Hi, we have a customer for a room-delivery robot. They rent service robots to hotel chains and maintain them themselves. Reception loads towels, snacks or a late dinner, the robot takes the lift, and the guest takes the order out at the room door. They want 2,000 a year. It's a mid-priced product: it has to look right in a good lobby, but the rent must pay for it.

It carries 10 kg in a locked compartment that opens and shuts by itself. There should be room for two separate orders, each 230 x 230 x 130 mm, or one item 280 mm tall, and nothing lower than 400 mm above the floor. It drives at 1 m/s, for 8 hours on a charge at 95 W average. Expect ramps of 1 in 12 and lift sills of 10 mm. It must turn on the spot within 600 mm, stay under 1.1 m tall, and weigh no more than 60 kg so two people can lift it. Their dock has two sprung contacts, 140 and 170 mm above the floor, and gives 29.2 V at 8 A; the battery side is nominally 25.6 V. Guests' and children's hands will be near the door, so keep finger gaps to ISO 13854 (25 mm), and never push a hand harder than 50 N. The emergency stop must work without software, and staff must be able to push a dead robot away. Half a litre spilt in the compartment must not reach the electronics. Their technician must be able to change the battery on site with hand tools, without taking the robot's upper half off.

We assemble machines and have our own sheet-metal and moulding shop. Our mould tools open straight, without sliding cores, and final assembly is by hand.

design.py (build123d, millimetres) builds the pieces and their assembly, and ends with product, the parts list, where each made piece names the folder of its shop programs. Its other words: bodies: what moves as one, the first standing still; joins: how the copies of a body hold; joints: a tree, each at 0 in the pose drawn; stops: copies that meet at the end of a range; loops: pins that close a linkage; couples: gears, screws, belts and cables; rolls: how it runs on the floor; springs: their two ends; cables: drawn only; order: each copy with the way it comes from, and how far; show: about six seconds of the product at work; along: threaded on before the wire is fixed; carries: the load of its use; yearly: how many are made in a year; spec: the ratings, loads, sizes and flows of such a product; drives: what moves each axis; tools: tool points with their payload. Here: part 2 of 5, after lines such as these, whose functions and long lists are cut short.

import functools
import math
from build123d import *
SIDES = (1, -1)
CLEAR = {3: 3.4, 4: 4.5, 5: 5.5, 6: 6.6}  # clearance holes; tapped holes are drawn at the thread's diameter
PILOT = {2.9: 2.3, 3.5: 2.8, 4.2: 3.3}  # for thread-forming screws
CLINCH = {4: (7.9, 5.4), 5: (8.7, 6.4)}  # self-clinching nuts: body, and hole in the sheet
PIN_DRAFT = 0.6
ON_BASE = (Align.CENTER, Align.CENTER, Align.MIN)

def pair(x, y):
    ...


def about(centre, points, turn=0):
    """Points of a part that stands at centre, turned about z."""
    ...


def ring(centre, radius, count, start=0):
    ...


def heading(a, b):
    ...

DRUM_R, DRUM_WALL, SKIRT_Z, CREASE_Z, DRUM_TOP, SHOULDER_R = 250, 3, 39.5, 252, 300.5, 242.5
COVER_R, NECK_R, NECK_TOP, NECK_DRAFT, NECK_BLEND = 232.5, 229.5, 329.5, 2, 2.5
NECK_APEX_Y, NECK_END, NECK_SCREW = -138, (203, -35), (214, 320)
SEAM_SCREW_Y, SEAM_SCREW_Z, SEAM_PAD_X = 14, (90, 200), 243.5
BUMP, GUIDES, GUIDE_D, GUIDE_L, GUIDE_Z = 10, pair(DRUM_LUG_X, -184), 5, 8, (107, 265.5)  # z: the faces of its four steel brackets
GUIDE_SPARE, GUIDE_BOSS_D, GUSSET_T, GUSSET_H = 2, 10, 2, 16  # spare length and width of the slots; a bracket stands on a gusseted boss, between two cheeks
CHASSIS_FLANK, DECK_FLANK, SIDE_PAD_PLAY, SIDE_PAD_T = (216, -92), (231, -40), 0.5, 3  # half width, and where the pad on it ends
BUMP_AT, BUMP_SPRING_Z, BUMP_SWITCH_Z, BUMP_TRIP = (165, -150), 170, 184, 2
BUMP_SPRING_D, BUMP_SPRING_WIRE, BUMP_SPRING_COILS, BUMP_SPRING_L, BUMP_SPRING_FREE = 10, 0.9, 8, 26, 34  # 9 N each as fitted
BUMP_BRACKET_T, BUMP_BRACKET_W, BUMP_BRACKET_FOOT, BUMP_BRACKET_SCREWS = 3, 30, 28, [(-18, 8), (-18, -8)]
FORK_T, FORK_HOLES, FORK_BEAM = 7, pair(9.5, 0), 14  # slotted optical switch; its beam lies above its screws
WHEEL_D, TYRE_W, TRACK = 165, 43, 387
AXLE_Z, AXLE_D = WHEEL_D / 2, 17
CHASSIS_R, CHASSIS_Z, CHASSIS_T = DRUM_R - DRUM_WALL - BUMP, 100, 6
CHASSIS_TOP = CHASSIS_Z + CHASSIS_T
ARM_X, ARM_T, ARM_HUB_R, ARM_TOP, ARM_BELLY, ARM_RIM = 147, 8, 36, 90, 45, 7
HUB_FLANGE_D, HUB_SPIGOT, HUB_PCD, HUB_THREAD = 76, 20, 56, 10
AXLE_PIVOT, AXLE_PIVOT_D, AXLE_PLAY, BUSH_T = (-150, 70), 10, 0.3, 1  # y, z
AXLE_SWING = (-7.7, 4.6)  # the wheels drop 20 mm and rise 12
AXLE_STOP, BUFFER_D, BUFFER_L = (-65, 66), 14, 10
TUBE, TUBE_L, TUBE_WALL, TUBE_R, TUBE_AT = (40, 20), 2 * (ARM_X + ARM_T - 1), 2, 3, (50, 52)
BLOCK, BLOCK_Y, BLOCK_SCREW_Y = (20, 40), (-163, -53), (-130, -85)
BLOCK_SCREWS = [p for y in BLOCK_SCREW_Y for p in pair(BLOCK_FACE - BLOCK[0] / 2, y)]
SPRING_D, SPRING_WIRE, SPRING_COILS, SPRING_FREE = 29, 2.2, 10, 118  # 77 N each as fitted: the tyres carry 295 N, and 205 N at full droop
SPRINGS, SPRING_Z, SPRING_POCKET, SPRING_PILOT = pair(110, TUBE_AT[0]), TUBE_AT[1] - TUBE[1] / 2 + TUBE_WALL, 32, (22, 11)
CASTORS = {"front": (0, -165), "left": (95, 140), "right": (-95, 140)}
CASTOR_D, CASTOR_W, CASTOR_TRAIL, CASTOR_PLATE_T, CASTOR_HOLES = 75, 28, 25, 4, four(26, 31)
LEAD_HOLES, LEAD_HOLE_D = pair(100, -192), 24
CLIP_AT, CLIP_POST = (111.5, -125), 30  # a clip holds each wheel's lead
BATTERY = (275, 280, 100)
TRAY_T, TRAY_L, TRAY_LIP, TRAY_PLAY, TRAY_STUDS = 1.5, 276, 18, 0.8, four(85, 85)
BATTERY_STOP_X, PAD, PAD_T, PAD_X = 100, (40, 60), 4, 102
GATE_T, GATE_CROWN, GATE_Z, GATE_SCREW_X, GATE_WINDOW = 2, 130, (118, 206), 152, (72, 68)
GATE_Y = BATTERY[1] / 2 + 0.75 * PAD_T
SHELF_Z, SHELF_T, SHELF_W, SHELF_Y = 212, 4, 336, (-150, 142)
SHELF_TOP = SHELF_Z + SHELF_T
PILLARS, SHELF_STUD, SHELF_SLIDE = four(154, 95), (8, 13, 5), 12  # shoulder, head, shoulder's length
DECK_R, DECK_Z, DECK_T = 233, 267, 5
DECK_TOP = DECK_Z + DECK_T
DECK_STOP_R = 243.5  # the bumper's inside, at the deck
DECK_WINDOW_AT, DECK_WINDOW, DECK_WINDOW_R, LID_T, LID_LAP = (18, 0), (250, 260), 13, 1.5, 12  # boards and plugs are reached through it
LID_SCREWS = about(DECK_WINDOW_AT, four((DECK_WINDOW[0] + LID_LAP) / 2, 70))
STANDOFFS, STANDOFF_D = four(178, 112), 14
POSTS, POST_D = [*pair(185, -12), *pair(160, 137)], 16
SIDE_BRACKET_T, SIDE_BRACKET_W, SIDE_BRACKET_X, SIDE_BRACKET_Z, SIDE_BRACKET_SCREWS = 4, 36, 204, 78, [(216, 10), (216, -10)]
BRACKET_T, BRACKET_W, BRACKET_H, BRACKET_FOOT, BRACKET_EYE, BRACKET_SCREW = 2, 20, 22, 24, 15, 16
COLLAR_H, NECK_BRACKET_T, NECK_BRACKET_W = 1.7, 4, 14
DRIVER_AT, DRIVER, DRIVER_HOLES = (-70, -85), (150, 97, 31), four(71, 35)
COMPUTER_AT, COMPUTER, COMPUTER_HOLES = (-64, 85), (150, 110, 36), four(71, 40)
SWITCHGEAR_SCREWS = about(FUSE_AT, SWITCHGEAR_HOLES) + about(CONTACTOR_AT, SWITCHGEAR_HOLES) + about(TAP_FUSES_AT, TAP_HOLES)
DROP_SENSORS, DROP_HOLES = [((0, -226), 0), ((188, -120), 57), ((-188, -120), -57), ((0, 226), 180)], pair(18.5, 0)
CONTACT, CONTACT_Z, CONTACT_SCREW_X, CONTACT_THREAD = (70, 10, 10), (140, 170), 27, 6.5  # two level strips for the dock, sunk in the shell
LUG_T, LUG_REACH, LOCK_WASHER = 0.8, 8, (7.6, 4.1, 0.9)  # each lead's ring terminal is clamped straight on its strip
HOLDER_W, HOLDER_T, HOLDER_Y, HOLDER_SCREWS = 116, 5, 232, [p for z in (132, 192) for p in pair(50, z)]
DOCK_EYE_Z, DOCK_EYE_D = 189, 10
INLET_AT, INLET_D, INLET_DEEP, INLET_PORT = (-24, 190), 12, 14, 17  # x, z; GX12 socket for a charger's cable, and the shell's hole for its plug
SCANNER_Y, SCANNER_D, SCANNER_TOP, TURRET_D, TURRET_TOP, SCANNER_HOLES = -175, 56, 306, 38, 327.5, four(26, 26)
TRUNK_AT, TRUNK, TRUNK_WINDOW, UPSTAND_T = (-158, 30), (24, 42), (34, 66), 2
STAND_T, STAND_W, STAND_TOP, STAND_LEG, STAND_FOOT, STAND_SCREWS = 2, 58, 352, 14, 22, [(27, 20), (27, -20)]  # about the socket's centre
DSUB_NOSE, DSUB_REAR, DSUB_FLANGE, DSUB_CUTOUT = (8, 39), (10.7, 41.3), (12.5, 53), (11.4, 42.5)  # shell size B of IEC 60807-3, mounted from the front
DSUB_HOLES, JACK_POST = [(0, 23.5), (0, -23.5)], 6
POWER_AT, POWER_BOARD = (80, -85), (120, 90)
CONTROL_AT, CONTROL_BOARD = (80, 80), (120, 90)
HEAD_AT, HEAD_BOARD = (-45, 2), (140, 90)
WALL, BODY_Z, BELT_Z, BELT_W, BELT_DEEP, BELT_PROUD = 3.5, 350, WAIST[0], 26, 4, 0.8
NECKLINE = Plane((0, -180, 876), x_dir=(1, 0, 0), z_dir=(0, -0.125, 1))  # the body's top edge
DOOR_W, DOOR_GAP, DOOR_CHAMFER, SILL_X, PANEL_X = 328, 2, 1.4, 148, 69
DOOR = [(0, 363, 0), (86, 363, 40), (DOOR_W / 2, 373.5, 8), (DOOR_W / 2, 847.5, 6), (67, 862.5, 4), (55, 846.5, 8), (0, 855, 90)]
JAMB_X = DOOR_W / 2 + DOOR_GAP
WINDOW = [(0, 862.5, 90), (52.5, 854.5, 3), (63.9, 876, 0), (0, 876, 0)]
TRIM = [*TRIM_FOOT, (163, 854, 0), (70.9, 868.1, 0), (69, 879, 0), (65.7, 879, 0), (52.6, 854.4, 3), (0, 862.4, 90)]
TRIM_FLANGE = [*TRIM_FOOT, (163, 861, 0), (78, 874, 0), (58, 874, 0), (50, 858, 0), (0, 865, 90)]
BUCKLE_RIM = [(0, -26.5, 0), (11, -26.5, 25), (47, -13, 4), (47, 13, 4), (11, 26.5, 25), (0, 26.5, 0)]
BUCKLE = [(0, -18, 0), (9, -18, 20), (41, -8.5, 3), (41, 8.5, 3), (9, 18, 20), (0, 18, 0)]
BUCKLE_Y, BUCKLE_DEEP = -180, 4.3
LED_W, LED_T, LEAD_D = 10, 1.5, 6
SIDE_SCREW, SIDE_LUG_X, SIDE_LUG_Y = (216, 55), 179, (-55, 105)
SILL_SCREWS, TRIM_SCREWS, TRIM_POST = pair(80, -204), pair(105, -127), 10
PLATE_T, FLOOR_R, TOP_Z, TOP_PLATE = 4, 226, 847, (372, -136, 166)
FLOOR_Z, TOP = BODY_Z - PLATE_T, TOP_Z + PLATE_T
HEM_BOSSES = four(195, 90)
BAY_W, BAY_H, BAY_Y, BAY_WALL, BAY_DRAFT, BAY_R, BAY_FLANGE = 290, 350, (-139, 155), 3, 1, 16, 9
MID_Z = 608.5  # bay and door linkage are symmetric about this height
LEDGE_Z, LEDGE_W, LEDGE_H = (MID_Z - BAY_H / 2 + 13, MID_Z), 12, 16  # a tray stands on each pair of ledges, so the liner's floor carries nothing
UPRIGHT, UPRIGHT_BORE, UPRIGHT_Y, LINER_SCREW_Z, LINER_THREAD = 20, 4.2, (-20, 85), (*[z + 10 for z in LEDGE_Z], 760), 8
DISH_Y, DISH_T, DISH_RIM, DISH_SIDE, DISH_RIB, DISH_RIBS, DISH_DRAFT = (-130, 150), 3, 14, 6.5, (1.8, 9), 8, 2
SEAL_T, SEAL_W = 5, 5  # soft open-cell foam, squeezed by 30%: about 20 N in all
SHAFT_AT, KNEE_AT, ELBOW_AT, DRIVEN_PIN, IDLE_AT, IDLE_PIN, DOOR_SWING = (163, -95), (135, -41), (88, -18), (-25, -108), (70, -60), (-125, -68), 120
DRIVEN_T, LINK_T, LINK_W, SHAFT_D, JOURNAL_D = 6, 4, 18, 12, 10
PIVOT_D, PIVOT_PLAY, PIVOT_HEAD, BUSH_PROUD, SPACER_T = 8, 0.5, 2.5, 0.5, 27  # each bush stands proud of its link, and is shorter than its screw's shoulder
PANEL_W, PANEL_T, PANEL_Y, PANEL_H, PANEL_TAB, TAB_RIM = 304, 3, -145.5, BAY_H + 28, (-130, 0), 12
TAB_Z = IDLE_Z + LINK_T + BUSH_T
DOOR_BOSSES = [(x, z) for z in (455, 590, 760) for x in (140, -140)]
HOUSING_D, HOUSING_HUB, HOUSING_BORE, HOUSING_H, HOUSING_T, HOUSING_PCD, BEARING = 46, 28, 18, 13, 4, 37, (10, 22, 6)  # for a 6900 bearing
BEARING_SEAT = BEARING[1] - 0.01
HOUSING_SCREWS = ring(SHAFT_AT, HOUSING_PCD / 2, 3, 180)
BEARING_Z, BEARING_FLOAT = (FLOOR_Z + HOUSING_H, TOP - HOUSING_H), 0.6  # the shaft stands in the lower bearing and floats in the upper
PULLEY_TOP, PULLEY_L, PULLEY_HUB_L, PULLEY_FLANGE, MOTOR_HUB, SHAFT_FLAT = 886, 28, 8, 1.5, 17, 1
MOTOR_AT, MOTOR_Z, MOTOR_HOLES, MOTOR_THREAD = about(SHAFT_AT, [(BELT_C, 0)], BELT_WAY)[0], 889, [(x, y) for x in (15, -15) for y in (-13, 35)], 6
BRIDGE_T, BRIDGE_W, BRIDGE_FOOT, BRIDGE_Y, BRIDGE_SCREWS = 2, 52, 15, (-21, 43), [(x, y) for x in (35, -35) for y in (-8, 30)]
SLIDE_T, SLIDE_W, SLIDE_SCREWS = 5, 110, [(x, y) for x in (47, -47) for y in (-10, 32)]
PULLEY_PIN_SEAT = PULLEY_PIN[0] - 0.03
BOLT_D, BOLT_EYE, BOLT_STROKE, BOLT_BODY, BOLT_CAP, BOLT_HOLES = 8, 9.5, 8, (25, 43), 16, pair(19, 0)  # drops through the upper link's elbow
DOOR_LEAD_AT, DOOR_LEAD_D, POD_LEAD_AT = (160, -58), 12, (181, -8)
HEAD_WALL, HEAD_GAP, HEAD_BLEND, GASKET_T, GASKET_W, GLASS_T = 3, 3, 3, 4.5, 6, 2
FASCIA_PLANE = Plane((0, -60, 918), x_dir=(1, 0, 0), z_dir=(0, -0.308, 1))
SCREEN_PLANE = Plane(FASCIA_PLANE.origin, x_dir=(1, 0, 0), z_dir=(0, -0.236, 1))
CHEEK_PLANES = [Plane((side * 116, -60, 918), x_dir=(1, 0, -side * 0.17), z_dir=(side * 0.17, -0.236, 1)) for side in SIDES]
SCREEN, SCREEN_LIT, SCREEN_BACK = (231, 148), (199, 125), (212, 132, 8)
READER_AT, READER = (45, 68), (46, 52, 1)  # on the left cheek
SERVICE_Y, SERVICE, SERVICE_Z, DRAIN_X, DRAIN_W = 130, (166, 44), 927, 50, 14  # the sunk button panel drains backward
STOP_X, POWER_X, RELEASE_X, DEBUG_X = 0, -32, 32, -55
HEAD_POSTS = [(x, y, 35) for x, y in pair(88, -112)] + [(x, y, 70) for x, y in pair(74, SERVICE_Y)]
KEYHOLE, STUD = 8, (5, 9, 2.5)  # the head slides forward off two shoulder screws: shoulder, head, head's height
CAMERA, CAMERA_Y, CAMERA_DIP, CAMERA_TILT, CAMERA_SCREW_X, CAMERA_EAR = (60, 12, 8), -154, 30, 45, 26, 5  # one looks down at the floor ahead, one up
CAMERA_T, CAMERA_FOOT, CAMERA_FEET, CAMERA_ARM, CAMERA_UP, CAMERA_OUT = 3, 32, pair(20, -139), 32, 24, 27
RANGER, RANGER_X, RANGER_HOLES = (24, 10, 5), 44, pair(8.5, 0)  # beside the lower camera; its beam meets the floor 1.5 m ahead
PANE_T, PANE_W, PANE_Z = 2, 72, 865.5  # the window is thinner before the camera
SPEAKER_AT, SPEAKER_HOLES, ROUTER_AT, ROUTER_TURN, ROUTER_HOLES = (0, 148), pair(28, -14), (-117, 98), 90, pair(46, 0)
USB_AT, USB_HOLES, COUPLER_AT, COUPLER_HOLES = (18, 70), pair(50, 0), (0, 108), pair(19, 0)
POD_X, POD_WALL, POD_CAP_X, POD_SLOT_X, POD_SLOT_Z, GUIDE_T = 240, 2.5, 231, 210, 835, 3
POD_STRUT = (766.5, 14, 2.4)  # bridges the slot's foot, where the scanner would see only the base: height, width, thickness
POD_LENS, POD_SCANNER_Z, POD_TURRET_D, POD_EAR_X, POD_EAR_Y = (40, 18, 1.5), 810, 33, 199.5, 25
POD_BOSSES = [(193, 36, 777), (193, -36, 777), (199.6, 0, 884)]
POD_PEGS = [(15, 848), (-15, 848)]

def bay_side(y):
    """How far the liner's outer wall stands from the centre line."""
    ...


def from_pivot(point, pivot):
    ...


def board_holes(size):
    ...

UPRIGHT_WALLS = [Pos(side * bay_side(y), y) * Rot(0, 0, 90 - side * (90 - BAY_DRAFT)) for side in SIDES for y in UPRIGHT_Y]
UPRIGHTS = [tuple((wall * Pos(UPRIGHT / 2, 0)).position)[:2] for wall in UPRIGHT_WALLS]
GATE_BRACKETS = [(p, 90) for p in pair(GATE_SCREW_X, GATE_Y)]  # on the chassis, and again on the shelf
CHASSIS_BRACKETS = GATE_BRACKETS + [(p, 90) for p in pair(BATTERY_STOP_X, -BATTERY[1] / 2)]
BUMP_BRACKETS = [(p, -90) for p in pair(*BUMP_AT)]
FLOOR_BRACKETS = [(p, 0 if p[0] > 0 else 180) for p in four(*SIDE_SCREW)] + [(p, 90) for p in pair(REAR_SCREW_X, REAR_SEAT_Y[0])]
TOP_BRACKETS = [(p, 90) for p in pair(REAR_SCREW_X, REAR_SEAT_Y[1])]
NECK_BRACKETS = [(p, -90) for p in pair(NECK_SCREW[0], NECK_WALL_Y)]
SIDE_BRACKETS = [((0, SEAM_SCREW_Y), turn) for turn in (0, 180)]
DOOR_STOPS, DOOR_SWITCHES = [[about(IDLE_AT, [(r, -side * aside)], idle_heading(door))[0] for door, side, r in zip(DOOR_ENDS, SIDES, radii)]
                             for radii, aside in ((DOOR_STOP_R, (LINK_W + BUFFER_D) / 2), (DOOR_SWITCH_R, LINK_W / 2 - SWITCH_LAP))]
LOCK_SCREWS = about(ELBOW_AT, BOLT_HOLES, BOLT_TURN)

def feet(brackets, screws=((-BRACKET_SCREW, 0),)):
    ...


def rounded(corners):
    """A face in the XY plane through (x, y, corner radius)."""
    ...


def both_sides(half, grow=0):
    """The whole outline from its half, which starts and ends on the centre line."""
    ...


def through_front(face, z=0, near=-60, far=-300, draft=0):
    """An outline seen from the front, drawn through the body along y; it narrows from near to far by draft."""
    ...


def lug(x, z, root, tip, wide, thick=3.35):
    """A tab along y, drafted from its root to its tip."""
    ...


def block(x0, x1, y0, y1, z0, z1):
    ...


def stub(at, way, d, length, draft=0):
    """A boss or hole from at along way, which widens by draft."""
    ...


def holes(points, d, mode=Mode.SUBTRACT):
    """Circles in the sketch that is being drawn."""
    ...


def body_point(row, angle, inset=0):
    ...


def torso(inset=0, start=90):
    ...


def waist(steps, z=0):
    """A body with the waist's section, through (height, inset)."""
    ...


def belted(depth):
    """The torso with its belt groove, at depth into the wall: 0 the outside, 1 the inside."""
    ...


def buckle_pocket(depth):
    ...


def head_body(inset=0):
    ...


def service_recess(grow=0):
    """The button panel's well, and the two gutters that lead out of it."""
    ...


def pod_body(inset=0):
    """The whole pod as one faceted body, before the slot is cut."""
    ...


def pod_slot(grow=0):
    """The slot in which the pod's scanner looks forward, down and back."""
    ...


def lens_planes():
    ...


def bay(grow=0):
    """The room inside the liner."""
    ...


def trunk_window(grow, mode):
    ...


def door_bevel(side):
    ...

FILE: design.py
def make_door_skin():
    with BuildPart() as skin:
        add(belted(0) & through_front(both_sides(DOOR)))
        add(buckle_pocket(0), mode=Mode.SUBTRACT)
        add(belted(1).cut(buckle_pocket(1)), mode=Mode.SUBTRACT)
        for side in SIDES:
            split(bisect_by=door_bevel(side), keep=Keep.BOTTOM)
        chest = skin.faces().sort_by_distance((0, -200, (BELT_Z + TOP) / 2))[0]
        chamfer(chest.edges().filter_by_position(Axis.Z, TOP_Z - 10, TOP + 20), DOOR_CHAMFER)  # along the top edge
        for x, z in DOOR_BOSSES:
            add(stub((x, PANEL_Y, z), (0, -1, 0), 8, 60, 0.6) & torso(1))
            add(stub((x, PANEL_Y, z), (0, -1, 0), PILOT[4.2], 60, -PIN_DRAFT) & torso(WALL - 0.5), mode=Mode.SUBTRACT)
        add(stub((0, -160, BELT_Z), (0, -1, 0), LEAD_D, 20), mode=Mode.SUBTRACT)
    return skin.part


@functools.cache
def collar_trim_moulding():
    with BuildPart() as trim:
        add(torso(-0.3).cut(torso(WALL + 0.6)) & through_front(both_sides(TRIM), near=-159, far=-183, draft=0.6))
        add(torso(WALL + 0.1).cut(torso(WALL + 1.6)) & through_front(both_sides(TRIM_FLANGE)).cut(through_front(both_sides(TRIM, -1.1))))  # backs the shells' edges
        for x, y in TRIM_SCREWS:
            add(lug(x, TOP + TRIM_POST + 1.5, -180, y + 7, 20, 4.1) & torso(WALL + 0.5))
        split(bisect_by=NECKLINE, keep=Keep.BOTTOM)
    return trim.part


def make_collar_trim():
    with BuildPart() as trim:
        add(collar_trim_moulding())
        add([stub((x, y, TOP + TRIM_POST - 1), (0, 0, 1), CLEAR[4], 5) for x, y in TRIM_SCREWS], mode=Mode.SUBTRACT)
    return trim.part


def make_camera_window():
    with BuildPart() as window:
        add(torso() & through_front(both_sides(WINDOW)))
        add(torso(WALL), mode=Mode.SUBTRACT)
        add(torso(PANE_T) & block(-PANE_W / 2, PANE_W / 2, -190, -160, PANE_Z, 890), mode=Mode.SUBTRACT)
    return window.part


@functools.cache
def belt_band():
    """The opal band all round the waist, about z = 0, with a channel in its back for the LED strip."""
    half, floor = BELT_W / 2 - 0.1, BELT_DEEP - 0.1
    with BuildPart() as band:
        add(waist([(0.1 - half, -BELT_PROUD), (half - 0.1, -BELT_PROUD)]))
        add(waist([(-half - 0.25 * 2, -2), (-half + 0.25 * floor, floor), (-9.8, floor), (-9.2, 1.6), (9.2, 1.6), (9.8, floor), (half - 0.25 * floor, floor), (half + 0.25 * 2, -2)]), mode=Mode.SUBTRACT)
    return band.part


def make_door_belt():
    with BuildPart() as belt:
        add(belt_band() & block(BUCKLE_RIM[2][0] + 0.3, DOOR_W / 2, -200, -60, -20, 20))
        split(bisect_by=door_bevel(1), keep=Keep.BOTTOM)
    return belt.part


def make_side_belt():
    with BuildPart() as belt:
        add(belt_band() & block(PANEL_X, 200, -200, 200, -20, 20))
        add(block(0, JAMB_X, -210, 0, -30, 30), mode=Mode.SUBTRACT)
    return belt.part


def make_buckle_rim():
    with BuildPart() as rim:
        add(through_front(both_sides(BUCKLE_RIM), near=BUCKLE_Y + 1.5, far=-165, draft=1))
        add(through_front(both_sides(BUCKLE_RIM), near=BUCKLE_Y + 1.5, far=BUCKLE_Y, draft=45))
        add(through_front(both_sides(BUCKLE_RIM, -2.4), near=-165, far=BUCKLE_Y + 2.2, draft=1), mode=Mode.SUBTRACT)
        add(waist([(-45, BUCKLE_DEEP - 0.1), (45, BUCKLE_DEEP - 0.1)]), mode=Mode.SUBTRACT)
        add(block(-60, 60, -175.5, -160, -LED_W / 2 - 1, LED_W / 2 + 1), mode=Mode.SUBTRACT)  # the LED strip runs on behind it
    return rim.part


def make_buckle():
    with BuildPart() as buckle:
        with BuildSketch():
            add(both_sides(BUCKLE))
        extrude(amount=1.5)
    return buckle.part


# ======== Pods

def make_pod():
    w = POD_WALL
    with BuildPart() as pod:
        add(pod_body().split(Plane.YZ.offset(POD_CAP_X), Keep.BOTTOM).cut(pod_slot()))
        add(pod_body(w).split(Plane.YZ.offset(POD_CAP_X - w), Keep.BOTTOM).cut(pod_slot(w)), mode=Mode.SUBTRACT)
        add(torso(-0.2), mode=Mode.SUBTRACT)
        room = pod_body(1).cut(pod_slot(1))
        for seat, screw in [(p, 3.5) for p in POD_BOSSES] + [((POD_EAR_X, y * POD_EAR_Y, POD_SCANNER_Z), 2.9) for y in SIDES]:
            add(stub(seat, (1, 0, 0), 2 * screw, POD_CAP_X - 1 - seat[0], 0.6) & room)
            add(stub(seat, (1, 0, 0), PILOT[screw], 30, -PIN_DRAFT) & pod_body(w - 0.5).cut(pod_slot(w - 0.5)), mode=Mode.SUBTRACT)
        add(stub((POD_SLOT_X, 0, POD_SCANNER_Z), (-1, 0, 0), POD_TURRET_D + 2, w), mode=Mode.SUBTRACT)
        add([stub((POD_CAP_X, y, z), (-1, 0, 0), 3.2, w) for y, z in POD_PEGS], mode=Mode.SUBTRACT)
        add(stub((POD_CAP_X, 0, POD_PEGS[0][1]), (-1, 0, 0), 8, w), mode=Mode.SUBTRACT)  # the lamp shines through into the cap
        add([stub(plane.origin - Vector(5, 0, 0), (1, 0, 0), 6, 12) for plane in lens_planes()], mode=Mode.SUBTRACT)  # lets the lamp's light out
    return pod.part


def make_pod_cap():
    with BuildPart() as cap:
        add(pod_body().split(Plane.YZ.offset(POD_CAP_X), Keep.TOP))
        add(pod_body(POD_WALL), mode=Mode.SUBTRACT)
        add([stub((POD_CAP_X - 3, y, z), (1, 0, 0), 2.9, 8, 0.6) for y, z in POD_PEGS])
    return cap.part


def make_pod_light_guide():
    with BuildPart() as guide:
        add(pod_body() & pod_slot(-0.1) & block(POD_SLOT_X + 1, POD_CAP_X, -90, 90, 750, 850))
        add(through_front(rounded([(200, 740, 0), (POD_CAP_X - GUIDE_T, 740, 0), (POD_CAP_X - GUIDE_T, POD_SLOT_Z - GUIDE_T, 5), (200, POD_SLOT_Z - GUIDE_T + 0.5, 0)]), near=100, far=-100), mode=Mode.SUBTRACT)
        add(Rot(0, 0, -90) * lug(0, POD_STRUT[0], POD_CAP_X - 1, POD_SLOT_X + 1, *POD_STRUT[1:]))
    return guide.part


def make_pod_lens():
    with BuildPart() as lens:
        with BuildSketch():
            RectangleRounded(*POD_LENS[:2], 2)
        extrude(amount=POD_LENS[2])
    return lens.part


# ======== Head

def screen_plane(lift=0):
    return Plane(SCREEN_PLANE.from_local_coords((0, SCREEN[1] / 2 + 0.6, lift)), x_dir=(1, 0, 0), z_dir=SCREEN_PLANE.z_dir)


def reader_plane(lift=0):
    cheek = CHEEK_PLANES[0]
    return Plane(cheek.from_local_coords((*READER_AT, lift)), x_dir=(0, 1, 0.236), z_dir=cheek.z_dir)


def keyhole_well(x, y, length, grow=0):
    return stub((x, y + KEYHOLE / 2, TOP + length + HEAD_WALL - grow), (0, 0, 1), KEYHOLE + STUD[1] + 3 + 2 * grow, 30, 2)


def make_head_shell():
    with BuildPart() as head:
        add(head_body())
        add(head_body(HEAD_WALL), mode=Mode.SUBTRACT)
        add(service_recess(HEAD_WALL) & head_body(1))
        add(service_recess(), mode=Mode.SUBTRACT)
        add([stub((x, y, TOP + length), (0, 0, 1), 9, SERVICE_Z - 1 - TOP - length, 1) for x, y, length in HEAD_POSTS[2:]])  # stand on the rear posts
        for x, y, length in HEAD_POSTS[:2]:  # keyholes in wells under the fascia
            add(keyhole_well(x, y, length, HEAD_WALL) & head_body(1))
            add(keyhole_well(x, y, length), mode=Mode.SUBTRACT)
            with BuildSketch(Plane((x, y + KEYHOLE / 2, TOP + length))):
                SlotCenterToCenter(KEYHOLE, STUD[0] + 0.4, rotation=90)
                holes([(0, KEYHOLE / 2)], STUD[1] + 1, Mode.ADD)
            extrude(amount=HEAD_WALL, mode=Mode.SUBTRACT)
        with BuildSketch(Plane.XY.offset(SERVICE_Z + 1)):
            holes([p[:2] for p in HEAD_POSTS[2:]], CLEAR[4], Mode.ADD)
            holes([(x, SERVICE_Y) for x in (STOP_X, POWER_X, RELEASE_X, DEBUG_X)], 16.2, Mode.ADD)
        extrude(amount=-2 * HEAD_WALL - 2, mode=Mode.SUBTRACT)
        with BuildSketch(Plane.XY.offset(TOP + 20)):  # for the display's back, the upward camera and the reader's lead
            with Locations(screen_plane(-4).origin):
                RectangleRounded(SCREEN_BACK[0] + 2, SCREEN_BACK[1] + 0.5, 2)
            with Locations((0, -132)):
                RectangleRounded(90, 44, 6)
            holes([tuple(reader_plane().origin)[:2]], LEAD_D, Mode.ADD)
        extrude(amount=100, mode=Mode.SUBTRACT)
        with BuildSketch(reader_plane()):
            RectangleRounded(READER[1] + 1, READER[0] + 1, 3.5)
        extrude(amount=-READER[2], mode=Mode.SUBTRACT)
        across = head.edges().filter_by(GeomType.BSPLINE).sort_by(lambda e: e.center().X)
        fillet([across[0], across[-1]], HEAD_BLEND)  # where the cheeks meet the sides
        add(NECKLINE.offset(HEAD_GAP) * block(-250, 250, -50, 450, -100, 0) - head_body(HEAD_WALL + 1), mode=Mode.SUBTRACT)  # trims the skirt to the neckline
    return head.part


def make_fascia():
    """Tinted sheet on the head's front facet; the upward camera looks through it."""
    facet = head_body().faces().filter_by(GeomType.PLANE).sort_by_distance(FASCIA_PLANE.from_local_coords((0, -60, 0)))[0]
    corners = sorted(((p.X, p.Y) for p in (FASCIA_PLANE.to_local_coords(v.center()) for v in facet.vertices()) if p.X > 0), key=lambda p: p[1])
    (wide, front), (narrow, back), nose = corners[0], corners[-1], FASCIA_PLANE.to_local_coords(facet).bounding_box().min.Y
    with BuildPart() as fascia:
        with BuildSketch():
            with BuildLine():
                Polyline((-wide, front), (-narrow, back), (narrow, back), (wide, front))
                bow = [(wide - 45, nose + 6.5), (-wide + 45, nose + 6.5)]
                middle = ThreePointArc(bow[0], (0, nose + 0.3), bow[1])
                TangentArc(bow[0], (wide, front), tangent=-(middle % 0))
                TangentArc(bow[1], (-wide, front), tangent=middle % 1)
            make_face()
        extrude(amount=GLASS_T)
    return fascia.part


def make_head_gasket():
    """Flat foam, drawn at its free thickness: the head squeezes it by a third onto the body's top edge."""
    def rim(inset):
        points = [body_point((0, 199.2, 180.4, 0.87), k * 7.5, min(inset, 2.5 + 1.75 * max(abs(k - 36) - 2, 0))) for k in range(49)]  # narrower over the camera
        flat = [(p.X, (p.Y + 0.3 - NECKLINE.origin.Y) / NECKLINE.y_dir.Y) for p in points]
        return Wire([Edge.make_three_point_arc(*flat[k:k + 3]) for k in range(0, 48, 2)])

    with BuildPart() as gasket:
        extrude(Face(rim(0), [rim(GASKET_W)]), amount=GASKET_T, dir=(0, 0, 1))
    return gasket.part


# ======== Sheet metal. A bent piece's line is its outer face in XZ; the metal lies to the left of it.

TRAY_HALF, TRAY_H = BATTERY[0] / 2 + TRAY_PLAY + TRAY_T, BATTERY[2] + TRAY_PLAY + 2 * TRAY_T
TRAY_LINE = [(TRAY_LIP - TRAY_HALF, TRAY_H), (-TRAY_HALF, TRAY_H), (-TRAY_HALF, 0), (TRAY_HALF, 0), (TRAY_HALF, TRAY_H), (TRAY_HALF - TRAY_LIP, TRAY_H)]
SIDE_BRACKET_LINE = [(SIDE_BRACKET_X, 0), (SEAM_PAD_X, 0), (SEAM_PAD_X, DECK_Z - SIDE_BRACKET_Z)]
BUMP_BRACKET_LINE = [(-BUMP_BRACKET_FOOT, 0), (0, 0), (0, BUMP_SWITCH_Z + 6 - CHASSIS_TOP)]
STAND_LINE = [(-TRUNK[0] / 2, STAND_TOP - DECK_TOP - STAND_T), (STAND_LEG - STAND_T, STAND_TOP - DECK_TOP - STAND_T), (STAND_LEG - STAND_T, 0), (STAND_LEG + STAND_FOOT, 0)]
BRACKET_LINE = [(-BRACKET_FOOT, 0), (0, 0), (0, BRACKET_H)]
NECK_BRACKET_H = NECK_SCREW[1] + 7 - DECK_TOP
NECK_BRACKET_LINE = [(-BRACKET_FOOT, 0), (0, 0), (-NECK_BRACKET_H * math.tan(math.radians(NECK_DRAFT)), NECK_BRACKET_H)]
CAMERA_LINE = [about((0, 0), [(0, CAMERA_OUT + 5)], CAMERA_DIP)[0], (0, 0), (CAMERA_FOOT, 0), about((CAMERA_FOOT, 0), [(CAMERA_ARM, 0)], CAMERA_TILT)[0]]
TAB_REACH = IDLE_PIN[1] - PANEL_Y + 2 * TAB_RIM
PANEL_LINE = [(TAB_Z - MID_Z, TAB_REACH), (TAB_Z - MID_Z, 0), (MID_Z - TAB_Z, 0), (MID_Z - TAB_Z, TAB_REACH)]


def hat(half, high, foot):
    return [(-half - foot, high), (-half, high), (-half, 0), (half, 0), (half, high), (half + foot, high)]


GATE_LINE = hat(GATE_CROWN / 2, HOLDER_Y - GATE_Y - GATE_T, GATE_SCREW_X + BRACKET_W / 2 - GATE_CROWN / 2)
BRIDGE_LINE = hat(BRIDGE_W / 2, MOTOR_Z - TOP - SLIDE_T - BRIDGE_T, BRIDGE_FOOT)


def folded(line, t, width):
    """A strip of thickness t along the line, bent with an inner radius of t."""
    ways = [(Vector(b) - Vector(a)).normalized() for a, b in zip(line, line[1:])]
    near, far = [], []
    for k, point in enumerate(line):
        a, b = ways[max(k - 1, 0)], ways[min(k, len(ways) - 1)]
        inner, turn = Vector(point) + Vector(0, 0, 1).cross(a + b) * (t / (1 + a.dot(b))), a.cross(b).Z
        radii = (0, 0) if a is b else (2 * t, t) if turn > 0 else (t, 2 * t)
        near.append((*point, radii[0]))
        far.append((inner.X, inner.Y, radii[1]))
    return Solid.extrude(Plane.XZ.offset(width / 2) * rounded(near + far[::-1]), (0, width, 0))


def slot_for_trunk():
    with Locations(TRUNK_AT):
        RectangleRounded(*TRUNK, 8, mode=Mode.SUBTRACT)


def castor_holes():
    return [p for at in CASTORS.values() for p in about(at, CASTOR_HOLES)]


def bumper_seat(radius, stop_radius, flank):
    """Outline of chassis or deck: in front it has the bumper's own curve, one stroke back. The guide screws never reach their slots' rear ends."""
    front, back = BUMP - math.sqrt(stop_radius ** 2 - flank ** 2), math.sqrt(radius ** 2 - flank ** 2)
    add(Face(Wire([Edge.make_three_point_arc((-flank, front), (0, BUMP - stop_radius), (flank, front)), Edge.make_line((flank, front), (flank, back)),
                   Edge.make_three_point_arc((flank, back), (0, radius), (-flank, back)), Edge.make_line((-flank, back), (-flank, front))])))
    with Locations(*[(x, y + (BUMP + GUIDE_SPARE) / 2) for x, y in GUIDES]):
        SlotOverall(BUMP + GUIDE_SPARE + GUIDE_D, GUIDE_D + GUIDE_SPARE, rotation=90, mode=Mode.SUBTRACT)


def make_chassis():
    well_x, well_y = (TRACK - TYRE_W) / 2 - 4, WHEEL_D / 2 + 6
    with BuildPart() as chassis:
        with BuildSketch():
            bumper_seat(CHASSIS_R, CHASSIS_R + BUMP, CHASSIS_FLANK[0])
            with Locations(*pair(well_x + 50, 0)):
                RectangleRounded(100, 2 * well_y, 6, mode=Mode.SUBTRACT)  # wheel wells
            with Locations(*pair(ARM_X + 15, 0)):
                RectangleRounded(40, HUB_FLANGE_D + 20, 6, mode=Mode.SUBTRACT)  # for the motors' flanges
            RectangleRounded(90, 180, 15, mode=Mode.SUBTRACT)  # for lightness, under the battery's tray
            holes(STANDOFFS + PILLARS, CLEAR[6])
            holes(TRAY_STUDS, CLEAR[5])
            holes(LEAD_HOLES, LEAD_HOLE_D)
            holes(castor_holes() + BLOCK_SCREWS, 6)
            holes(SPRINGS, 5)
            holes(pair(*CLIP_AT) + feet(CHASSIS_BRACKETS) + feet(BUMP_BRACKETS, BUMP_BRACKET_SCREWS) + SWITCHGEAR_SCREWS, 4)
            holes(feet(DROP_SENSORS, DROP_HOLES), 3)
        extrude(amount=CHASSIS_T)
    return chassis.part

def make_wheel_carrier():
    """An arm of the axle, drawn flat: x is the robot's y, and y its z. A buffer in the slot ends its swing."""
    (nose, level), (tail, tube_z) = AXLE_PIVOT, TUBE_AT
    front, back, low, high = nose - 2 * ARM_RIM, tail + TUBE[0] / 2 + ARM_RIM, tube_z - TUBE[1] / 2 - ARM_RIM, tube_z + TUBE[1] / 2 + ARM_RIM
    dropped, risen = [about(AXLE_PIVOT, [from_pivot(AXLE_STOP, AXLE_PIVOT)], -turn)[0] for turn in AXLE_SWING]
    with BuildPart() as arm:
        with BuildSketch():
            add(rounded([(front, level - 13, 12), (AXLE_STOP[0] - 15, ARM_BELLY, 60), (tail - TUBE[0] / 2, low, 30), (back, low, 8), (back, high, 8),
                         (ARM_HUB_R - 6, ARM_TOP, 0), (AXLE_STOP[0] - 15, ARM_TOP, 60), (front, level + 13, 12)]))
            holes([(0, AXLE_Z)], 2 * ARM_HUB_R, Mode.ADD)
            holes([(0, AXLE_Z)], HUB_SPIGOT + 0.2)
            holes(ring((0, AXLE_Z), HUB_PCD / 2, 4, 45), CLEAR[6])
            holes([AXLE_PIVOT], AXLE_PIVOT_D + 2)
            with Locations((Vector(dropped) + Vector(risen)) / 2):
                SlotOverall(BUFFER_D + math.dist(dropped, risen), BUFFER_D + 1.5, rotation=heading(risen, dropped), mode=Mode.SUBTRACT)
            with Locations(TUBE_AT):
                RectangleRounded(*[size + 0.2 for size in TUBE], TUBE_R, mode=Mode.SUBTRACT)
        extrude(amount=ARM_T)
    return arm.part


def make_battery_tray():
    """A sleeve: its lips hold the pack down."""
    with BuildPart() as tray:
        add(folded(TRAY_LINE, TRAY_T, TRAY_L))
        with BuildSketch():
            holes(TRAY_STUDS, 5, Mode.ADD)  # for flush clinch studs
        extrude(amount=TRAY_T, mode=Mode.SUBTRACT)
    return tray.part


def gate_screws():
    return [p for z in (CHASSIS_TOP, SHELF_TOP) for p in pair(GATE_SCREW_X, z + BRACKET_EYE)]


def make_battery_gate():
    """y is the robot's z. Its wings press the pack on its stops and lock the shelf; its crown carries the dock's contacts."""
    (low, high), end, ear = GATE_Z, GATE_SCREW_X + BRACKET_W / 2, GATE_SCREW_X - BRACKET_W / 2
    foot, top = CHASSIS_TOP + 7, SHELF_TOP + BRACKET_H
    half = [(0, low, 0), (ear, low, 0), (ear, foot, 0), (end + 1, foot, 0), (end + 1, top, 0), (ear, top, 0), (ear, high, 6), (0, high, 0)]
    with BuildPart() as gate:
        add(Pos(0, (foot + top) / 2) * folded(GATE_LINE, GATE_T, top - foot + 2))
        with BuildSketch():
            add(both_sides(half))
            with Locations((0, (low + high) / 2 + 2)):
                RectangleRounded(*GATE_WINDOW, 5, mode=Mode.SUBTRACT)
            holes(gate_screws(), CLEAR[4])
            holes(HOLDER_SCREWS, CLINCH[4][1])
        extrude(amount=HOLDER_Y - GATE_Y, mode=Mode.INTERSECT)
    return gate.part


def make_battery_pad():
    with BuildPart() as pad:
        with BuildSketch():
            RectangleRounded(*PAD, 3)
        extrude(amount=PAD_T)
    return pad.part


def make_electronics_shelf():
    with BuildPart() as shelf:
        with BuildSketch():
            half = SHELF_W / 2
            add(rounded([(half, SHELF_Y[0], 25), (half, SHELF_Y[1], 4), (-half, SHELF_Y[1], 4), (-half, SHELF_Y[0], 25)]))
            with Locations(*[(x, y - SHELF_SLIDE / 2) for x, y in PILLARS]):  # keyholes
                SlotCenterToCenter(SHELF_SLIDE, SHELF_STUD[0] + 0.3, rotation=90, mode=Mode.SUBTRACT)
                holes([(0, -SHELF_SLIDE / 2)], SHELF_STUD[1] + 1)
            holes(feet(GATE_BRACKETS) + about(DRIVER_AT, DRIVER_HOLES) + about(COMPUTER_AT, COMPUTER_HOLES), 4)
            holes(about(POWER_AT, board_holes(POWER_BOARD)) + about(CONTROL_AT, board_holes(CONTROL_BOARD)), 3)
        extrude(amount=SHELF_T)
    return shelf.part


def make_side_bracket():
    """Hangs from the deck; it holds the rear shell and closes the gap behind the bumper."""
    with BuildPart() as bracket:
        add(folded(SIDE_BRACKET_LINE, SIDE_BRACKET_T, SIDE_BRACKET_W))
        with Locations(*SIDE_BRACKET_SCREWS):
            Hole(CLEAR[4] / 2)
        with BuildSketch(Plane.YZ.offset(SEAM_PAD_X)):
            holes([(0, DECK_Z - z) for z in SEAM_SCREW_Z], 4, Mode.ADD)
        extrude(amount=-SIDE_BRACKET_T, mode=Mode.SUBTRACT)
    return bracket.part


def bump_bracket_threads():
    """For the screw that pilots the spring, and for the switch: place on the bracket's face, and size."""
    return [((0, 0, BUMP_SPRING_Z - CHASSIS_TOP), 4)] + [((0, y, BUMP_SWITCH_Z - CHASSIS_TOP), 3) for y, _ in FORK_HOLES]


def make_bumper_bracket():
    with BuildPart() as bracket:
        add(folded(BUMP_BRACKET_LINE, BUMP_BRACKET_T, BUMP_BRACKET_W))
        with Locations(*BUMP_BRACKET_SCREWS):
            Hole(CLEAR[4] / 2)
        add([stub(at, (-1, 0, 0), size, BUMP_BRACKET_T) for at, size in bump_bracket_threads()], mode=Mode.SUBTRACT)
    return bracket.part


def make_socket_stand():
    with BuildPart() as stand:
        add(folded(STAND_LINE, STAND_T, STAND_W))
        with BuildSketch():
            RectangleRounded(*DSUB_CUTOUT, 2)
            holes(DSUB_HOLES, 3, Mode.ADD)
            holes(STAND_SCREWS, CLEAR[4], Mode.ADD)
        extrude(amount=STAND_TOP - DECK_TOP, mode=Mode.SUBTRACT)
    return stand.part


def make_deck():
    with BuildPart() as deck:
        with BuildSketch():
            bumper_seat(DECK_R, DECK_STOP_R, DECK_FLANK[0])
            slot_for_trunk()
            with Locations(DECK_WINDOW_AT):
                RectangleRounded(*DECK_WINDOW, DECK_WINDOW_R, mode=Mode.SUBTRACT)
            holes([(0, SCANNER_Y)], SCANNER_D + 1)
            holes(STANDOFFS + POSTS, CLEAR[6])
            holes(feet(NECK_BRACKETS) + feet(SIDE_BRACKETS, SIDE_BRACKET_SCREWS) + about(TRUNK_AT, STAND_SCREWS) + LID_SCREWS, 4)
            holes(about((0, SCANNER_Y), SCANNER_HOLES), 3)
        extrude(amount=DECK_T)
    return deck.part


def make_deck_lid():
    """It keeps drips off the electronics."""
    with BuildPart() as lid:
        with BuildSketch():
            with Locations(DECK_WINDOW_AT):
                RectangleRounded(*[size + 2 * LID_LAP for size in DECK_WINDOW], DECK_WINDOW_R + LID_LAP)
            holes(LID_SCREWS, CLEAR[4])
        extrude(amount=LID_T)
    return lid.part


def make_panel_bracket():
    with BuildPart() as bracket:
        add(folded(BRACKET_LINE, BRACKET_T, BRACKET_W))
        with Locations((-BRACKET_SCREW, 0)):
            Hole(CLEAR[4] / 2)
        add(stub((-BRACKET_T, 0, BRACKET_EYE), (-1, 0, 0), 4 + BRACKET_T, COLLAR_H))  # a drawn collar lengthens the thread
        add(stub((0, 0, BRACKET_EYE), (-1, 0, 0), 4, BRACKET_T + COLLAR_H), mode=Mode.SUBTRACT)
    return bracket.part


def neck_bracket_eye():
    """Where the neck's screw enters the bracket, and its way in."""
    lean = math.radians(NECK_DRAFT)
    z = NECK_SCREW[1] - DECK_TOP - DRUM_WALL * math.sin(lean)
    return (-z * math.tan(lean), 0, z), (-math.cos(lean), 0, -math.sin(lean))


def make_neck_bracket():
    with BuildPart() as bracket:
        add(folded(NECK_BRACKET_LINE, NECK_BRACKET_T, NECK_BRACKET_W))
        with Locations((-BRACKET_SCREW, 0)):
            Hole(CLEAR[4] / 2)
        add(stub(*neck_bracket_eye(), 4, NECK_BRACKET_T + 1), mode=Mode.SUBTRACT)
    return bracket.part


def make_contact_holder():
    with BuildPart() as holder:
        with BuildSketch():
            with Locations((0, sum(GATE_Z) / 2)):
                RectangleRounded(HOLDER_W, GATE_Z[1] - GATE_Z[0] - 8, 4)
            with Locations(*[(LUG_REACH / 2, z) for z in CONTACT_Z]):
                SlotCenterToCenter(LUG_REACH, CONTACT[2], mode=Mode.SUBTRACT)  # the terminal lies here, on the brass
            holes([p for z in CONTACT_Z for p in pair(CONTACT_SCREW_X, z)] + HOLDER_SCREWS, CLEAR[4])
            holes([(0, DOCK_EYE_Z)], DOCK_EYE_D)
            holes([INLET_AT], INLET_D + 0.2)
        extrude(amount=HOLDER_T)
    return holder.part


def make_charging_contact():
    with BuildPart() as contact:
        Box(*CONTACT)
        add([stub((x, -CONTACT[1] / 2, 0), (0, 1, 0), 4, CONTACT_THREAD) for x in (-CONTACT_SCREW_X, 0, CONTACT_SCREW_X)], mode=Mode.SUBTRACT)
    return contact.part


def linkage_holes():
    holes([SHAFT_AT], HOUSING_HUB + 0.2)
    holes(HOUSING_SCREWS, 4)
    holes([IDLE_AT], 6)
    holes([IDLE_PIN], 16)  # lets the idle link's screw and its driver through
    holes(UPRIGHTS, CLEAR[5])


def make_floor_plate():
    with BuildPart() as plate:
        with BuildSketch():
            Circle(FLOOR_R)
            linkage_holes()
            trunk_window(UPSTAND_T + 1.5, Mode.SUBTRACT)
            holes([(0, 45)], 190)  # for lightness; a spill drains through it into the hem's dish
            holes(POSTS, CLEAR[6])
            holes(HEM_BOSSES, CLEAR[4])
            holes(feet(FLOOR_BRACKETS) + SILL_SCREWS, 4)
        extrude(amount=PLATE_T)
    return plate.part


def module_holes():
    return about(ROUTER_AT, ROUTER_HOLES, ROUTER_TURN) + about(SPEAKER_AT, SPEAKER_HOLES) + about(USB_AT, USB_HOLES) + about(COUPLER_AT, COUPLER_HOLES)


def make_top_plate():
    half, front, back = TOP_PLATE[0] / 2, *TOP_PLATE[1:]
    with BuildPart() as plate:
        with BuildSketch():
            add(rounded([(half, front, 40), (half, back, 60), (-half, back, 60), (-half, front, 40), (-40, front, 4), (-40, CAMERA_Y, 6), (40, CAMERA_Y, 6), (40, front, 4)]))
            with Locations(*pair(POD_LEAD_AT[0] + 6, POD_LEAD_AT[1])):
                RectangleRounded(20, 22, 4, mode=Mode.SUBTRACT)  # for the pods' and belts' leads
            linkage_holes()
            slot_for_trunk()
            holes([DOOR_LEAD_AT], DOOR_LEAD_D)
            holes(DOOR_STOPS, 6)
            holes(DOOR_SWITCHES, 8)
            holes([ELBOW_AT], BOLT_BODY[0] + 0.3)
            holes(about(MOTOR_AT, SLIDE_SCREWS) + LOCK_SCREWS, 4)
            holes([p for y in SIDE_LUG_Y for p in pair(SIDE_LUG_X, y)] + [p[:2] for p in HEAD_POSTS] + feet(TOP_BRACKETS) + CAMERA_FEET + TRIM_SCREWS, 4)
            holes(about(HEAD_AT, board_holes(HEAD_BOARD)) + module_holes(), 3)
        extrude(amount=PLATE_T)
    return plate.part


def make_motor_slide():
    with BuildPart() as slide:
        with BuildSketch():
            with Locations((0, sum(BRIDGE_Y) / 2)):
                RectangleRounded(SLIDE_W, BRIDGE_Y[1] - BRIDGE_Y[0], 4)
            holes([(0, 0)], PULLEY_PIN_SEAT)
            holes(BRIDGE_SCREWS, 4)
            with Locations(*SLIDE_SCREWS):
                SlotOverall(9, CLEAR[4], rotation=90, mode=Mode.SUBTRACT)  # tightens the belt
        extrude(amount=SLIDE_T)
    return slide.part


def make_motor_bridge():
    with BuildPart() as bridge:
        add(Pos(0, sum(BRIDGE_Y) / 2) * folded(BRIDGE_LINE, BRIDGE_T, BRIDGE_Y[1] - BRIDGE_Y[0]))
        with BuildSketch():
            Circle(7)
            holes(MOTOR_HOLES + BRIDGE_SCREWS, CLEAR[4], Mode.ADD)
        extrude(amount=MOTOR_Z - TOP, mode=Mode.SUBTRACT)
    return bridge.part


def camera_seats():
    """On the bracket: one camera looks ahead and down, the other up."""
    dip, tilt = math.radians(CAMERA_DIP), math.radians(CAMERA_TILT)
    (u, w), (x, z) = about((0, 0), [(0, CAMERA_OUT)], CAMERA_DIP)[0], about((CAMERA_FOOT, 0), [(CAMERA_UP, CAMERA_T)], CAMERA_TILT)[0]
    return [Plane((u, 0, w), x_dir=(0, 1, 0), z_dir=(-math.cos(dip), 0, -math.sin(dip))), Plane((x, 0, z), x_dir=(0, -1, 0), z_dir=(-math.sin(tilt), 0, math.cos(tilt)))]


def ranger_seat():
    seat = camera_seats()[0]
    return seat.shift_origin(seat.from_local_coords((-RANGER_X, 0, 0)))


def make_camera_bracket():
    with BuildPart() as bracket:
        add(folded(CAMERA_LINE, CAMERA_T, CAMERA[0] + 4))
        with BuildSketch(ranger_seat()):  # an ear for the range sensor
            Rectangle(RANGER[0] + 4, RANGER[1])
            holes(RANGER_HOLES, 3)
        extrude(amount=-CAMERA_T)
        with Locations(*[(y - CAMERA_Y, x) for x, y in CAMERA_FEET]):
            Hole(CLEAR[4] / 2, CAMERA_T)
        with BuildSketch(*camera_seats()):
            holes(pair(CAMERA_SCREW_X, 0), 3, Mode.ADD)
        extrude(amount=-CAMERA_T, mode=Mode.SUBTRACT)
    return bracket.part


def make_door_panel():
    """x runs up the door and z into the bay; the two tabs carry the links' pins."""
    pins = [(x, y - PANEL_Y) for x, y in (DRIVEN_PIN, IDLE_PIN)]
    (px, pz), (qx, qz), root = *pins, 3 * PANEL_T
    with BuildPart() as panel:
        add(folded(PANEL_LINE, PANEL_T, PANEL_W))
        with BuildSketch(Plane.YZ):
            add(rounded([(PANEL_TAB[0], -1, 0), (PANEL_TAB[1], -1, 0), (PANEL_TAB[1], root, 0), (px + TAB_RIM, pz + TAB_RIM, 10),
                         (qx + TAB_RIM, qz + TAB_RIM, 10), (qx - TAB_RIM, qz + TAB_RIM, 10), (PANEL_TAB[0], root, 0)]))
            holes(pins, CLINCH[5][1])
        extrude(amount=MID_Z, both=True, mode=Mode.INTERSECT)
        with BuildSketch():
            RectangleRounded(PANEL_H, PANEL_W, 20)
        extrude(amount=PANEL_T)
        with Locations(*[(z - MID_Z, x) for x, z in DOOR_BOSSES]):
            Hole(CLEAR[4] / 2)
    return panel.part


def make_driven_link():
    """A gooseneck: it reaches round the jamb when the door is open."""
    knee, elbow, tip = [from_pivot(point, SHAFT_AT) for point in (KNEE_AT, ELBOW_AT, DRIVEN_PIN)]
    with BuildPart() as link:
        with BuildSketch():
            for a, b in (((0, 0), knee), (knee, elbow), (elbow, tip)):
                SlotCenterPoint((Vector(a) + Vector(b)) / 2, b, LINK_W)
            Circle(SHAFT_D)
            Circle(SHAFT_D / 2 + 0.1, mode=Mode.SUBTRACT)
            holes([elbow], 30, Mode.ADD)
            holes([elbow], BOLT_EYE)
            holes([tip], PIVOT_D + 2)
        extrude(amount=DRIVEN_T)
    return link.part


def make_idle_link():
    length = math.dist(IDLE_AT, IDLE_PIN)
    with BuildPart() as link:
        with BuildSketch():
            SlotCenterPoint((length / 2, 0), (length, 0), LINK_W)
            holes([(0, 0), (length, 0)], PIVOT_D + 2)
        extrude(amount=LINK_T)
    return link.part


def make_door_seal():
    with BuildPart() as seal:
        with BuildSketch():
            RectangleRounded(BAY_W + 1 + 2 * SEAL_W, BAY_H + 1 + 2 * SEAL_W, BAY_R + SEAL_W)
            RectangleRounded(BAY_W + 1, BAY_H + 1, BAY_R, mode=Mode.SUBTRACT)
        extrude(amount=SEAL_T)
    return seal.part


# ======== Machined pieces

def make_axle_tube():
    """Along x; it passes through both arms, and the springs stand in its pockets."""
    with BuildPart() as tube:
        with BuildSketch(Plane.YZ):
            RectangleRounded(*TUBE, TUBE_R)
            RectangleRounded(*[size - 2 * TUBE_WALL for size in TUBE], TUBE_R - TUBE_WALL, mode=Mode.SUBTRACT)
        extrude(amount=TUBE_L / 2, both=True)
        add([stub((x, 0, 0), (0, 0, 1), SPRING_POCKET, TUBE[1]) for x, _ in SPRINGS], mode=Mode.SUBTRACT)
    return tube.part


BLOCK_THREADS = [((y, z - CHASSIS_Z), size) for (y, z), size in ((AXLE_PIVOT, 8), (AXLE_STOP, 6))]  # y, z and size


def make_pivot_block():
    """Hangs under the chassis, and carries the axle's pivot screw and its buffer."""
    with BuildPart() as pivot:
        add(block(-BLOCK[0] / 2, BLOCK[0] / 2, *BLOCK_Y, -BLOCK[1], 0))
        with Locations(*[(0, y) for y in BLOCK_SCREW_Y]):
            Hole(CLEAR[6] / 2)
        with BuildSketch(Plane.YZ):
            for at, size in BLOCK_THREADS:
                holes([at], size, Mode.ADD)
        extrude(amount=BLOCK[0], both=True, mode=Mode.SUBTRACT)
    return pivot.part


def spindle(steps, edge=0.5):
    """A shaft along z from (diameter, from, to), its two ends chamfered."""
    with BuildPart() as shaft:
        for d, low, high in steps:
            with Locations((0, 0, low)):
                Cylinder(d / 2, high - low, align=ON_BASE)
        ends = shaft.edges().filter_by(GeomType.CIRCLE).group_by(Axis.Z)
        chamfer(ends[0] + ends[-1], edge)
    return shaft.part


THREAD_DEEP = 14
PILLAR_STEPS = [(STANDOFF_D, 0, SHELF_Z - CHASSIS_TOP)]
STANDOFF_STEPS = [(STANDOFF_D, 0, DECK_Z - CHASSIS_TOP)]
POST_STEPS = [(POST_D, 0, FLOOR_Z - DECK_TOP)]
SHAFT_L, SHAFT_END = BEARING_Z[1] - BEARING_FLOAT - BEARING_Z[0], PULLEY_TOP - BEARING_Z[0]
SHAFT_STEPS = [(JOURNAL_D + 0.01, -BEARING[2] - 1, 0), (SHAFT_D, 0, SHAFT_L), (JOURNAL_D - 0.02, SHAFT_L, SHAFT_END)]


def pillar(steps):
    """A turned piece with an M6 thread in each end."""
    with BuildPart() as piece:
        add(spindle(steps))
        add([stub((0, 0, steps[0][1]), (0, 0, 1), 6, THREAD_DEEP), stub((0, 0, steps[-1][2]), (0, 0, -1), 6, THREAD_DEEP)], mode=Mode.SUBTRACT)
    return piece.part


def make_shelf_pillar():
    return pillar(PILLAR_STEPS)


def make_deck_standoff():
    return pillar(STANDOFF_STEPS)


def make_slot_post():
    return pillar(POST_STEPS)


def make_door_shaft():
    with BuildPart() as shaft:
        add(spindle(SHAFT_STEPS))
        add(block(-JOURNAL_D, SHAFT_FLAT - JOURNAL_D / 2, -JOURNAL_D, JOURNAL_D, SHAFT_END - PULLEY_HUB_L, SHAFT_END), mode=Mode.SUBTRACT)  # flat for the pulley's set screw
    return shaft.part


def make_bearing_housing():
    top = HOUSING_T + HOUSING_H
    with BuildPart() as housing:
        add(spindle([(HOUSING_D, 0, HOUSING_T), (HOUSING_HUB, HOUSING_T, top)]))
        with Locations((0, 0, top)):
            CounterBoreHole(HOUSING_BORE / 2, BEARING_SEAT / 2, BEARING[2])
        chamfer(housing.edges().group_by(Axis.Z)[-1].sort_by(SortBy.RADIUS)[0], 0.5)
        with PolarLocations(HOUSING_PCD / 2, 3, 180):
            Hole(CLEAR[4] / 2)
    return housing.part


def make_suspension_spring():
    return make_sleeve(SPRING_D, SPRING_D - 2 * SPRING_WIRE, CHASSIS_Z - SPRING_Z)


def make_bumper_spring():
    return make_sleeve(BUMP_SPRING_D, BUMP_SPRING_D - 2 * BUMP_SPRING_WIRE, BUMP_SPRING_L)


def upright_outline():
    """20 x 20 profile with three 6 mm T-slots; its closed face, toward -x, is tapped for the liner."""
    h = UPRIGHT / 2
    slot = [(h, 3.1), (h - 1.8, 3.1), (h - 1.8, 5.5), (h - 3.4, 5.5), (h - 6.1, 2.8)]
    side = [(h, 0.6 - h), *[(x, -y) for x, y in slot], *slot[::-1], (h, h - 0.6)]
    return [(round(x, 2), round(y, 2)) for turn in (0, 90, 180, 270) for x, y in about((0, 0), [side[0], side[-1]] if turn == 180 else side, turn)]


def make_upright():
    length = TOP_Z - BODY_Z
    with BuildPart() as upright:
        with BuildSketch():
            Polygon(*upright_outline(), align=None)
            Circle(UPRIGHT_BORE / 2, mode=Mode.SUBTRACT)
        extrude(amount=length)
        add([stub((0, 0, 0), (0, 0, 1), 5, THREAD_DEEP), stub((0, 0, length), (0, 0, -1), 5, THREAD_DEEP)], mode=Mode.SUBTRACT)
        add([stub((-UPRIGHT / 2, 0, z - BODY_Z), (1, 0, 0), 5, LINER_THREAD + 1.5) for z in LINER_SCREW_Z], mode=Mode.SUBTRACT)
    return upright.part


# ======== The bay

def liner_screws():
    """Each screw's seat inside the bay, looking inward."""
    return [wall * Pos(-BAY_WALL, 0, z) * Rot(0, -90, 0) for wall in UPRIGHT_WALLS for z in LINER_SCREW_Z]


def bay_rise(y):
    return (y - BAY_Y[0]) * math.tan(math.radians(BAY_DRAFT))


def ledges(depth):
    """The step and the bead in each of the liner's walls that carry the trays, at depth into their wall."""
    def end(side, y, level, high):
        out, tip, top, foot = bay_side(y) + 4, bay_side(y) - BAY_WALL - LEDGE_W + depth, level + bay_rise(y) - depth, level - high - bay_rise(y) + depth
        return Wire.make_polygon([(side * x, y, z) for x, z in ((out, foot), (tip, foot), (tip, top), (out, top))])

    return [Solid.make_loft([end(side, y, level, high) for y in (BAY_Y[0] + 6 + depth, BAY_Y[1] + 10)], ruled=True) for side in SIDES for level, high in zip(LEDGE_Z, (2 * LEDGE_H, LEDGE_H))]


@functools.cache
def liner_moulding():
    with BuildPart() as liner:
        add(bay(BAY_WALL).split(Plane.XZ.offset(-BAY_Y[0]), Keep.BOTTOM).cut(*ledges(BAY_WALL)))
        with BuildSketch(Plane.XZ.offset(-BAY_Y[0])):
            with Locations((0, MID_Z)):
                RectangleRounded(BAY_W + 2 * BAY_FLANGE, BAY_H + 2 * BAY_FLANGE, BAY_R + BAY_FLANGE)
        extrude(amount=-BAY_WALL)
        add(bay().cut(*ledges(0)), mode=Mode.SUBTRACT)
    return liner.part


def make_liner():
    with BuildPart() as liner:
        add(liner_moulding())
        add([seat * stub((0, 0, 1), (0, 0, -1), CLEAR[5], BAY_WALL + 2) for seat in liner_screws()], mode=Mode.SUBTRACT)
    return liner.part


DISH_LIFT = bay_rise(DISH_Y[1]) + 1  # the tray's underside, above the front end of its ledges


def dish_outline(inset=0):
    (front, back), wall = DISH_Y, BAY_WALL + DISH_SIDE + inset
    near, far = bay_side(front) - wall, bay_side(back) - wall
    return rounded([(x, y, 10 - inset) for x, y in ((near, front + inset), (far, back - inset), (-far, back - inset), (-near, front + inset))])
